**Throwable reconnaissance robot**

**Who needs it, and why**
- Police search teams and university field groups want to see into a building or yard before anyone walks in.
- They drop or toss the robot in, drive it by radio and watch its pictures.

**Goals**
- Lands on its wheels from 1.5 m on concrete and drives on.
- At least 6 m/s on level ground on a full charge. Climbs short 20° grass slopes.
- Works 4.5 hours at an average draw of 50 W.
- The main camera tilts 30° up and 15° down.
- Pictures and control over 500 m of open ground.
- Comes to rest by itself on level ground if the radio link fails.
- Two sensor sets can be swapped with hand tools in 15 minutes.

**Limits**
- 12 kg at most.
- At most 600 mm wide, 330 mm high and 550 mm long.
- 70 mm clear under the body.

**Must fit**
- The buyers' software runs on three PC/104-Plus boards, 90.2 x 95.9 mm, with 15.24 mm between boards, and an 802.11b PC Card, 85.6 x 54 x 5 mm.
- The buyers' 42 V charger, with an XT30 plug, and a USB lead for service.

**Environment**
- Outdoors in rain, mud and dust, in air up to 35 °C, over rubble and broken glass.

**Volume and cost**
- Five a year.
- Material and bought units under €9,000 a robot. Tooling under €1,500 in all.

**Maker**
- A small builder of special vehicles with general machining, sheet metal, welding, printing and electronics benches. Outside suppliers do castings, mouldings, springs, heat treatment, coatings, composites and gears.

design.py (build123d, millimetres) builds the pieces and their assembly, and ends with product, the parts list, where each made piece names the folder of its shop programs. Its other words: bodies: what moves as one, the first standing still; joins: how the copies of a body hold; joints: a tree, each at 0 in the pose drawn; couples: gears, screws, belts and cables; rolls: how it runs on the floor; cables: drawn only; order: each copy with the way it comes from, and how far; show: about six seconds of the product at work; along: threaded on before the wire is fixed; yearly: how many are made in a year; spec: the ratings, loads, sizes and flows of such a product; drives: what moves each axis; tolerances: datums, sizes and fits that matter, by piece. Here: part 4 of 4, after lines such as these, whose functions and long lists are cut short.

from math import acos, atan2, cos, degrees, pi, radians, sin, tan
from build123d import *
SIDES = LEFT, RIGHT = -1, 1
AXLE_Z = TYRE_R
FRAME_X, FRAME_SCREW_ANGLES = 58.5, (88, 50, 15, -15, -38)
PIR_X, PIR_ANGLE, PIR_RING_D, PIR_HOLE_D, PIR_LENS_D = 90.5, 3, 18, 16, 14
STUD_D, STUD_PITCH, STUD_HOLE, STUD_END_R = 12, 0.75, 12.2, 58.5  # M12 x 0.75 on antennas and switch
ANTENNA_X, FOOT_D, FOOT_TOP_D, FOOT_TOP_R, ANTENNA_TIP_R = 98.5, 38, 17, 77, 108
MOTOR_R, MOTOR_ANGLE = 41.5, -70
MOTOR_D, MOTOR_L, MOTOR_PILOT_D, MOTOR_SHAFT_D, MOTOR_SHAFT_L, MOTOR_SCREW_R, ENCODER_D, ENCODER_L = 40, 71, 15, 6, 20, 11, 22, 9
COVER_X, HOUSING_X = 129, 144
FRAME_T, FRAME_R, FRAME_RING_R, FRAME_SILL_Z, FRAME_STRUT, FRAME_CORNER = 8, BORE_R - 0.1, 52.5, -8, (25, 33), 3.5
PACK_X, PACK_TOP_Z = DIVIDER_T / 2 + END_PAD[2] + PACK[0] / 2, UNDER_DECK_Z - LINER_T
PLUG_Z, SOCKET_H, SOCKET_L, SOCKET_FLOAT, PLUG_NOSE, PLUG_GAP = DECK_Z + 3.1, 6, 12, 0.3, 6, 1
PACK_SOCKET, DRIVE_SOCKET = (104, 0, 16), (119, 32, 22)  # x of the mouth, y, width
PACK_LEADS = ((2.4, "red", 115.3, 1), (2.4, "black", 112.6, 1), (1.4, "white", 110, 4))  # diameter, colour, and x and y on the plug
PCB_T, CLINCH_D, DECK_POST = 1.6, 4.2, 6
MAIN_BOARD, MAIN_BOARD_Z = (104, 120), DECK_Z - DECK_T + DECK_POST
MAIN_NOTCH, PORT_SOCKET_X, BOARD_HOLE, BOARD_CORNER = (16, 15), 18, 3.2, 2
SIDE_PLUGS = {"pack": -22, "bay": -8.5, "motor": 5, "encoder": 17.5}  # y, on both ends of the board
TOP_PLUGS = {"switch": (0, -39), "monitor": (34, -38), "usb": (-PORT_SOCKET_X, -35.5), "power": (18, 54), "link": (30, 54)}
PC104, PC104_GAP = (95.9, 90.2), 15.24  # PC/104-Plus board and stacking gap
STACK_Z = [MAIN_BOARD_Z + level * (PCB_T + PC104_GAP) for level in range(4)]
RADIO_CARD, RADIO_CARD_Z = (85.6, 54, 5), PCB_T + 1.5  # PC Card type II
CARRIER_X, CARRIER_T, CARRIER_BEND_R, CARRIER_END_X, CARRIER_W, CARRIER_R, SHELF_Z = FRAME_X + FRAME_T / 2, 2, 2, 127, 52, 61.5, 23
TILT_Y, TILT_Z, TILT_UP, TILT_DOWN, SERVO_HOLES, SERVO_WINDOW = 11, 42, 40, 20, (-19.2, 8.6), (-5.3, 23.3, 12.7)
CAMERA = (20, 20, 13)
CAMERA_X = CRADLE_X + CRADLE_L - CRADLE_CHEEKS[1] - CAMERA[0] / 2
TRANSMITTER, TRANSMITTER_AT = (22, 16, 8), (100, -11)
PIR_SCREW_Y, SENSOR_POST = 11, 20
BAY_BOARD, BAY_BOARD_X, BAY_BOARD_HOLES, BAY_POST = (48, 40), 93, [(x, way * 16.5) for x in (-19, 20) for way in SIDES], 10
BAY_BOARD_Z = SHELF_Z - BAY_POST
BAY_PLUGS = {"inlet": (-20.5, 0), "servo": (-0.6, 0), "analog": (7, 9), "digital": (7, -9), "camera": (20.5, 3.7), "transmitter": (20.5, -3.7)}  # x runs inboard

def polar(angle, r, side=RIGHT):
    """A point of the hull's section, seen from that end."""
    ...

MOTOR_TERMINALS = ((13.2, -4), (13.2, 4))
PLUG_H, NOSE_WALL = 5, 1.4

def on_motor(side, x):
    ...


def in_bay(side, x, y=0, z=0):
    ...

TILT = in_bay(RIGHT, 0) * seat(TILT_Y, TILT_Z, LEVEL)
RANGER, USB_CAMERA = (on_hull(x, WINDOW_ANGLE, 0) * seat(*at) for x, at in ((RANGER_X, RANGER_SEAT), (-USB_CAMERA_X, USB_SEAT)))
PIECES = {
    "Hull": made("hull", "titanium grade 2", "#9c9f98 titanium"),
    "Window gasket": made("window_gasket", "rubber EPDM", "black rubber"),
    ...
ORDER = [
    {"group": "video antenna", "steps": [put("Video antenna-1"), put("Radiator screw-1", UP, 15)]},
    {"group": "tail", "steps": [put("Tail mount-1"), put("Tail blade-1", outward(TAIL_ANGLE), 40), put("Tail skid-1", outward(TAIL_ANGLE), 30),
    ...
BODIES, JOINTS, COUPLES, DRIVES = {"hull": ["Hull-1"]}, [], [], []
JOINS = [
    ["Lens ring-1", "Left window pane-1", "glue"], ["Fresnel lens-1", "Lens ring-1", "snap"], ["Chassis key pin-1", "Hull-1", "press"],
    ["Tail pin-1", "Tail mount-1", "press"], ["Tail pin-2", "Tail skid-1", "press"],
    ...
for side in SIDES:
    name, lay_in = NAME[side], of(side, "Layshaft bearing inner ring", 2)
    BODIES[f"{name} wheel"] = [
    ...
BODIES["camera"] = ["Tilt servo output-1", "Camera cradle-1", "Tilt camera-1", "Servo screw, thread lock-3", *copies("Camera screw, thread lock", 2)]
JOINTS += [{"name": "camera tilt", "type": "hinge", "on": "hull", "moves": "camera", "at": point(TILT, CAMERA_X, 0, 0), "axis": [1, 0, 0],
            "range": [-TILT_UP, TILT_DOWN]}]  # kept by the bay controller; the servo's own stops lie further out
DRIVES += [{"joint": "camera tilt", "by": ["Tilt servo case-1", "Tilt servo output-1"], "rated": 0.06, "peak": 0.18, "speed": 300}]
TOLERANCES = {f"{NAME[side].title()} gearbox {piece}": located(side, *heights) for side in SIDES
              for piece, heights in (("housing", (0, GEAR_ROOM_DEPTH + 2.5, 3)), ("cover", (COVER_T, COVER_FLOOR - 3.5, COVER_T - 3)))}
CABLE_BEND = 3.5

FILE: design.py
def cable(d, colour, *corners, start="hull"):
    """Straight runs between the corners, joined by bends of CABLE_BEND diameters. A lead that starts on a moving body is free up to its first bend's end."""
    ways = [(b - a).normalized() for a, b in zip(corners, corners[1:])]
    through = [(corners[0], ways[0])]
    for corner, before, after in zip(corners[1:], ways, ways[1:]):
        reach = CABLE_BEND * d * tan(radians(before.get_angle(after)) / 2)
        straight = (corner - through[-1][0]).dot(before) - reach
        if straight > 2 and reach > 1 and (start == "hull" or len(through) > 1):
            through.append((corner - before * reach, before))
        through.append((corner + after * reach, after))
    if (corners[-1] - through[-1][0]).dot(ways[-1]) < 2:
        through.pop()
    through.append((corners[-1], ways[-1]))
    return {"d": d, "finish": f"{colour} plastic",
            "through": [["hull" if k else start, [round(v, 1) for v in at], [round(v, 3) for v in way]] for k, (at, way) in enumerate(through)]}


def inside(*points, side=RIGHT):
    """From the middle of the axle, with x toward that side."""
    return [Vector(side * x, y, AXLE_Z + z) for x, y, z in points]


def bay(side, *points):
    """In a bay, with y toward its upper edge."""
    return [in_bay(side, x, side * y, z).position for x, y, z in points]


def to_port(side, port, lane, pin=0, edge=33):
    """Down past the shelf's upper edge at x = lane, and up into a socket of the bay controller."""
    (u, v), top = BAY_PLUGS[port], BAY_BOARD_Z - PCB_T - (8.5 if port == "servo" else 6)
    x, y = BAY_BOARD_X - u - pin, side * v
    return bay(side, (lane, edge, LANE_Z), (x, y, LANE_Z), (x, y, top))

def by_motor(side, x, inward, up):
    """From a motor's axis."""
    y, z, _ = Vector(polar(MOTOR_ANGLE, MOTOR_R - inward)) + Vector(polar(MOTOR_ANGLE + 90, up))
    return inside((x, y, z), side=side)[0]


def on_part(place, *points):
    return [(place * Pos(*at)).position for at in points]


# Where the leads end and run
SOCKET_X, CONTACT_X, GAP_X, EDGE_X = MAIN_BOARD[0] / 2 - 1, MAIN_BOARD[0] / 2 - 7, FRAME_X - FRAME_T / 2 - 3, PC104[0] / 2
MOUTH_X, PACK_BACK_X, DRIVE_BACK_X = 122, PACK_SOCKET[0] - SOCKET_L, DRIVE_SOCKET[0] - SOCKET_L
BOARD_TOP, RADIO_TOP = MAIN_BOARD_Z + PCB_T, STACK_Z[3] + RADIO_CARD_Z + RADIO_CARD[2]
POWER_Z, SIGNAL_Z, PLUG_TOP, RADIO_Z = BOARD_TOP + 2.6, BOARD_TOP + 2.1, BOARD_TOP + 6, RADIO_TOP - RADIO_CARD[2] / 2
CPU_Z, GRABBER_Z = (z + PCB_T + 2.5 for z in STACK_Z[1:3])
LANE_Z, SENSOR_Z, CAMERA_Y, TRANSMITTER_Y, LOW_Z = -3.5, SHELF_Z + SENSOR_POST + PCB_T / 2, CAMERA[1] / 2, TRANSMITTER_AT[1] + TRANSMITTER[1] / 2, SHELF_Z + 1.5

# Rails: 42 V from two packs of 37 V 3.2 Ah, each through a 15 A fuse and an ideal diode, then the main switch's two P-FETs; 14 A to both motors at peak.
#   12 V 0.6 A (tilt camera, video transmitter, gate drivers) and 5 V 4 A (computer stack, controllers, servo, sensors) from the power board's two converters.
# Packs: two leads of 1.5 mm2 through plug and socket to the XT30s "Pack L" and "Pack R", and thermistor and monitor line to the motor controller. The 42 V charger,
#   on an XT30 in the service port, feeds each pack through a diode of its own; a pack's protection balances its cells, and stops the charge outside 0 to 45 C.
# Main switch: two leads to the P-FETs' gates; it cuts every rail, and so the drives, and lets the brakes fall in.
# Wheel motors, 3.5 A rated and 7 A peak: an H-bridge each with a shunt in both legs, two leads of 1 mm2 from an XT30 through the drive's plug.
#   Brake: 5.6 ohm across each motor, 6 A at top speed, on whenever the controller doesn't hold it off; it also takes what the motors feed back.
#   A tilt sensor lets the controller keep braking and reversing torque under the 1.6 N m that the weight of hull and tail holds; a harder stop rolls the hull on to its skid.
# Wheel encoders: four cores each (5 V, A, B, ground) through the drive's plug to the motor controller. Bay controllers: six cores each (12 V, 5 V, grounds, link).
# Computer: four cores of 5 V and ground, three of the serial link, four to the service port's USB socket.
# Right bay: tilt servo, three cores to servo port 1; range finder, three cores to analog port 1; tilt camera, two cores of 12 V and a video coax to the
#   transmitter, in slack loops; transmitter, two cores of 12 V, a video coax to the frame grabber and a coax to the video antenna.
# Left bay: pyroelectric sensor, 5 V, signal and ground to digital port 1; USB camera, four cores to the processor. Stub antennas: a coax each to the radio card.
# A lead of several cores is drawn as one round cable, and without its plug and ties; those that leave a module have an in-line plug at MOUTH_X
CABLES = [
    # computer: supply, link and service port
    cable(2.4, "red", *inside((*TOP_PLUGS["power"], PLUG_TOP + 1), (*TOP_PLUGS["power"], CPU_Z), (TOP_PLUGS["power"][0], 33, CPU_Z))),
    cable(1.6, "grey", *inside((*TOP_PLUGS["link"], PLUG_TOP), (*TOP_PLUGS["link"], CPU_Z), (26, 33, CPU_Z))),
    cable(1.6, "black", *inside((*TOP_PLUGS["usb"], PLUG_TOP), (*TOP_PLUGS["usb"], 4.5), (-PORT_SOCKET_X, -55, 4.5), (-6, -55, CPU_Z), (-6, -42, CPU_Z))),
    # antennas: right stub, left stub and video
    cable(1.8, "brown", *inside((ANTENNA_X, 0, STUD_END_R + 6), (ANTENNA_X, 0, RADIO_Z), (70, 6, RADIO_Z), (EDGE_X - 0.6, 6, RADIO_Z))),
    cable(1.8, "brown", *inside((-ANTENNA_X, 0, STUD_END_R + 6), (-ANTENNA_X, 0, 48), (-53, 8, 48), (-42, 8, 53), (28, 14, 53), (39, 14, RADIO_TOP + 1), (45, 14, RADIO_TOP + 1))),
    cable(1.8, "brown", *bay(RIGHT, (108, TRANSMITTER_Y, LOW_Z), (108, 29, LOW_Z), (MOUTH_X + 2, 29, LOW_Z), (MOUTH_X + 2, 42, 32)),
          *inside((85, -7, 52), (67, -6, 60), (45, -6, 60), (22, -2, 51.5), (0, 0, 51.5), (0, 0, STUD_END_R + 6))),
    # tilt camera: supply and video; video on to the frame grabber
    cable(1.5, "red", *on_part(TILT, (CAMERA_X + 6, CAMERA_Y, -5), (CAMERA_X + 6, CAMERA_Y + 15, -5)), *to_port(RIGHT, "camera", 102), start="camera"),
    cable(1.5, "white", *on_part(TILT, (CAMERA_X - 5, CAMERA_Y, -5), (CAMERA_X - 5, CAMERA_Y + 15, -5)),
          *bay(RIGHT, (CAMERA_X - 5, 35, LOW_Z), (CAMERA_X - 5, TRANSMITTER_Y, LOW_Z)), start="camera"),
    cable(1.5, "black", *bay(RIGHT, (105, TRANSMITTER_Y, LOW_Z), (105, 36, LOW_Z), (MOUTH_X, 36, 22), (MOUTH_X, 36, 10), (82, 36, 10)), *inside((66, 6, GRABBER_Z), (EDGE_X, 6, GRABBER_Z))),
    # servo, transmitter and range finder
    cable(1.5, "orange", *bay(RIGHT, (GAP_X, TILT_Y + 6.1, TILT_Z), (GAP_X, 24, TILT_Z), (GAP_X, 24, 0)), *to_port(RIGHT, "servo", BAY_BOARD_X, edge=24)),
    cable(1.5, "red", *bay(RIGHT, (95, TRANSMITTER_Y, LOW_Z), (95, 31, LOW_Z)), *to_port(RIGHT, "transmitter", 95, edge=31)),
    cable(1.5, "white", *on_part(RANGER, (-4, 10, 4), (-13, 10, 4)), *bay(RIGHT, (109, 40, 40)), *to_port(RIGHT, "analog", 109, edge=39)),
    # USB camera and pyroelectric sensor
    cable(2, "green", *on_part(USB_CAMERA, (13, 10, PCB_T / 2), (23, 10, PCB_T / 2)), *bay(LEFT, (91, 35, 38), (MOUTH_X, 35, 26), (MOUTH_X, 38, 8), (95, 39, 8), (72, 26, 7)),
          *inside((-56, -5, CPU_Z), (-EDGE_X, -5, CPU_Z))),
    *[cable(1.2, colour, *bay(LEFT, (x, -14.8, SENSOR_Z), (x, -23, SENSOR_Z), (x, -23, 34), (x, 30, 34)), *to_port(LEFT, "digital", x, pin, 30))
      for colour, x, pin in (("orange", PIR_X + 5, -6), ("red", PIR_X - 4.2, 4), ("black", PIR_X - 5.7, 6))],
]
for side in SIDES:
    # from the board to the sockets of pack and drive; from the drive's plug to the motor, tied along its can and so through the slot in the frame's cup
    for colour, way, terminal in zip(("red", "black"), SIDES, MOTOR_TERMINALS[::side]):
        pack_y, motor_y, bend_x, plug_y = SIDE_PLUGS["pack"] - 2.5 * way * side, SIDE_PLUGS["motor"] - 2.5 * way, 66.6 + 1.25 * way * side, DRIVE_SOCKET[1] - 6.5 * way
        tab, lane = (on_motor(side, COVER_X) * Pos(*terminal, -MOTOR_L - 6)).position, 1.2 - 1.2 * way
        CABLES += [cable(2.4, colour, *inside((CONTACT_X, pack_y, POWER_Z), (bend_x, pack_y, POWER_Z), (bend_x, -5.8 * way * side, PLUG_Z - 0.6),
                                              (PACK_BACK_X, -5.8 * way * side, PLUG_Z - 0.6), side=side)),
                   cable(2, colour, *inside((CONTACT_X, motor_y, POWER_Z), (68 + way, motor_y, POWER_Z), (80 + way, plug_y, PLUG_Z), (DRIVE_BACK_X, plug_y, PLUG_Z), side=side)),
                   cable(2, colour, tab, *[by_motor(side, x, MOTOR_D / 2 + 1.3, lane - 2.4) for x in (GAP_X - 2, 104)],
                         *inside((COVER_X - 5 - way, 23.5, PLUG_Z + PLUG_H / 2), side=side))]
    # from the pack's top, over an arch, down into its plug
    for d, colour, x, y in PACK_LEADS:
        plug_top, arch = PLUG_Z + PLUG_H / 2, CABLE_BEND * d
        CABLES += [cable(d, colour, *inside((x, y, plug_top), (x, y, plug_top + arch), (x, y + 2 * arch, plug_top + arch), (x, y + 2 * arch, PACK_TOP_Z), side=side))]
    # bay controller, encoder, pack monitor and one pole of the main switch
    bay_y, encoder_y, monitor = SIDE_PLUGS["bay"], SIDE_PLUGS["encoder"], TOP_PLUGS["monitor"]
    CABLES += [
        cable(2, "grey", *inside((SOCKET_X, bay_y, SIGNAL_Z), (60, bay_y, SIGNAL_Z), side=side), *to_port(side, "inlet", 70, edge=0)),
        cable(2, "grey", *inside((SOCKET_X, encoder_y, SIGNAL_Z), (64, encoder_y, SIGNAL_Z), (80, 22.7, PLUG_Z), (DRIVE_BACK_X, 22.7, PLUG_Z), side=side)),
        cable(2, "grey", by_motor(side, GAP_X, ENCODER_D / 2, 0), *[by_motor(side, x, MOTOR_D / 2 + 1.3, 2.4) for x in (GAP_X, 104)],
              *inside((COVER_X - 2, 23.5, PLUG_Z + PLUG_H / 2), side=side)),
        cable(1.4, "white", *inside((PACK_BACK_X, -6.5, PLUG_Z + 2), (68, -6.5, PLUG_Z + 2), (51, -22, 4), (*monitor, 4), (*monitor, PLUG_TOP), side=side)),
        cable(1, "black", *inside((2.5, -47.5, -15.4), (2.5, -47.5, SIGNAL_Z + 0.4), (1, -43.5, SIGNAL_Z + 0.4), side=side))]

product = {
    "name": "Two-wheeled throwable reconnaissance robot",
    "yearly": 5,
    "pieces": PIECES,
    "bodies": BODIES,
    "joins": JOINS,
    "joints": JOINTS,
    "couples": COUPLES,
    "drives": DRIVES,
    "rolls": {"along": [0, -1, 0], "wheels": [["left wheel", "Tyre-1"], ["right wheel", "Tyre-2"]]},
    "tolerances": TOLERANCES,
    "cables": CABLES,
    "order": ORDER,
    "show": [{"move": {"roll": 500}, "seconds": 2}, {"move": {"camera tilt": TILT_DOWN}, "seconds": 0.7}, {"move": {"camera tilt": -TILT_UP}, "seconds": 1},
             {"move": {"camera tilt": 0}, "seconds": 0.6}, {"move": {"roll": 0}, "seconds": 2}],
    "spec": {"grams": 12000, "volts": 42, "watts": 50, "run_hours": 4.5, "use": "outdoor", "drop_mm": 1500},
}
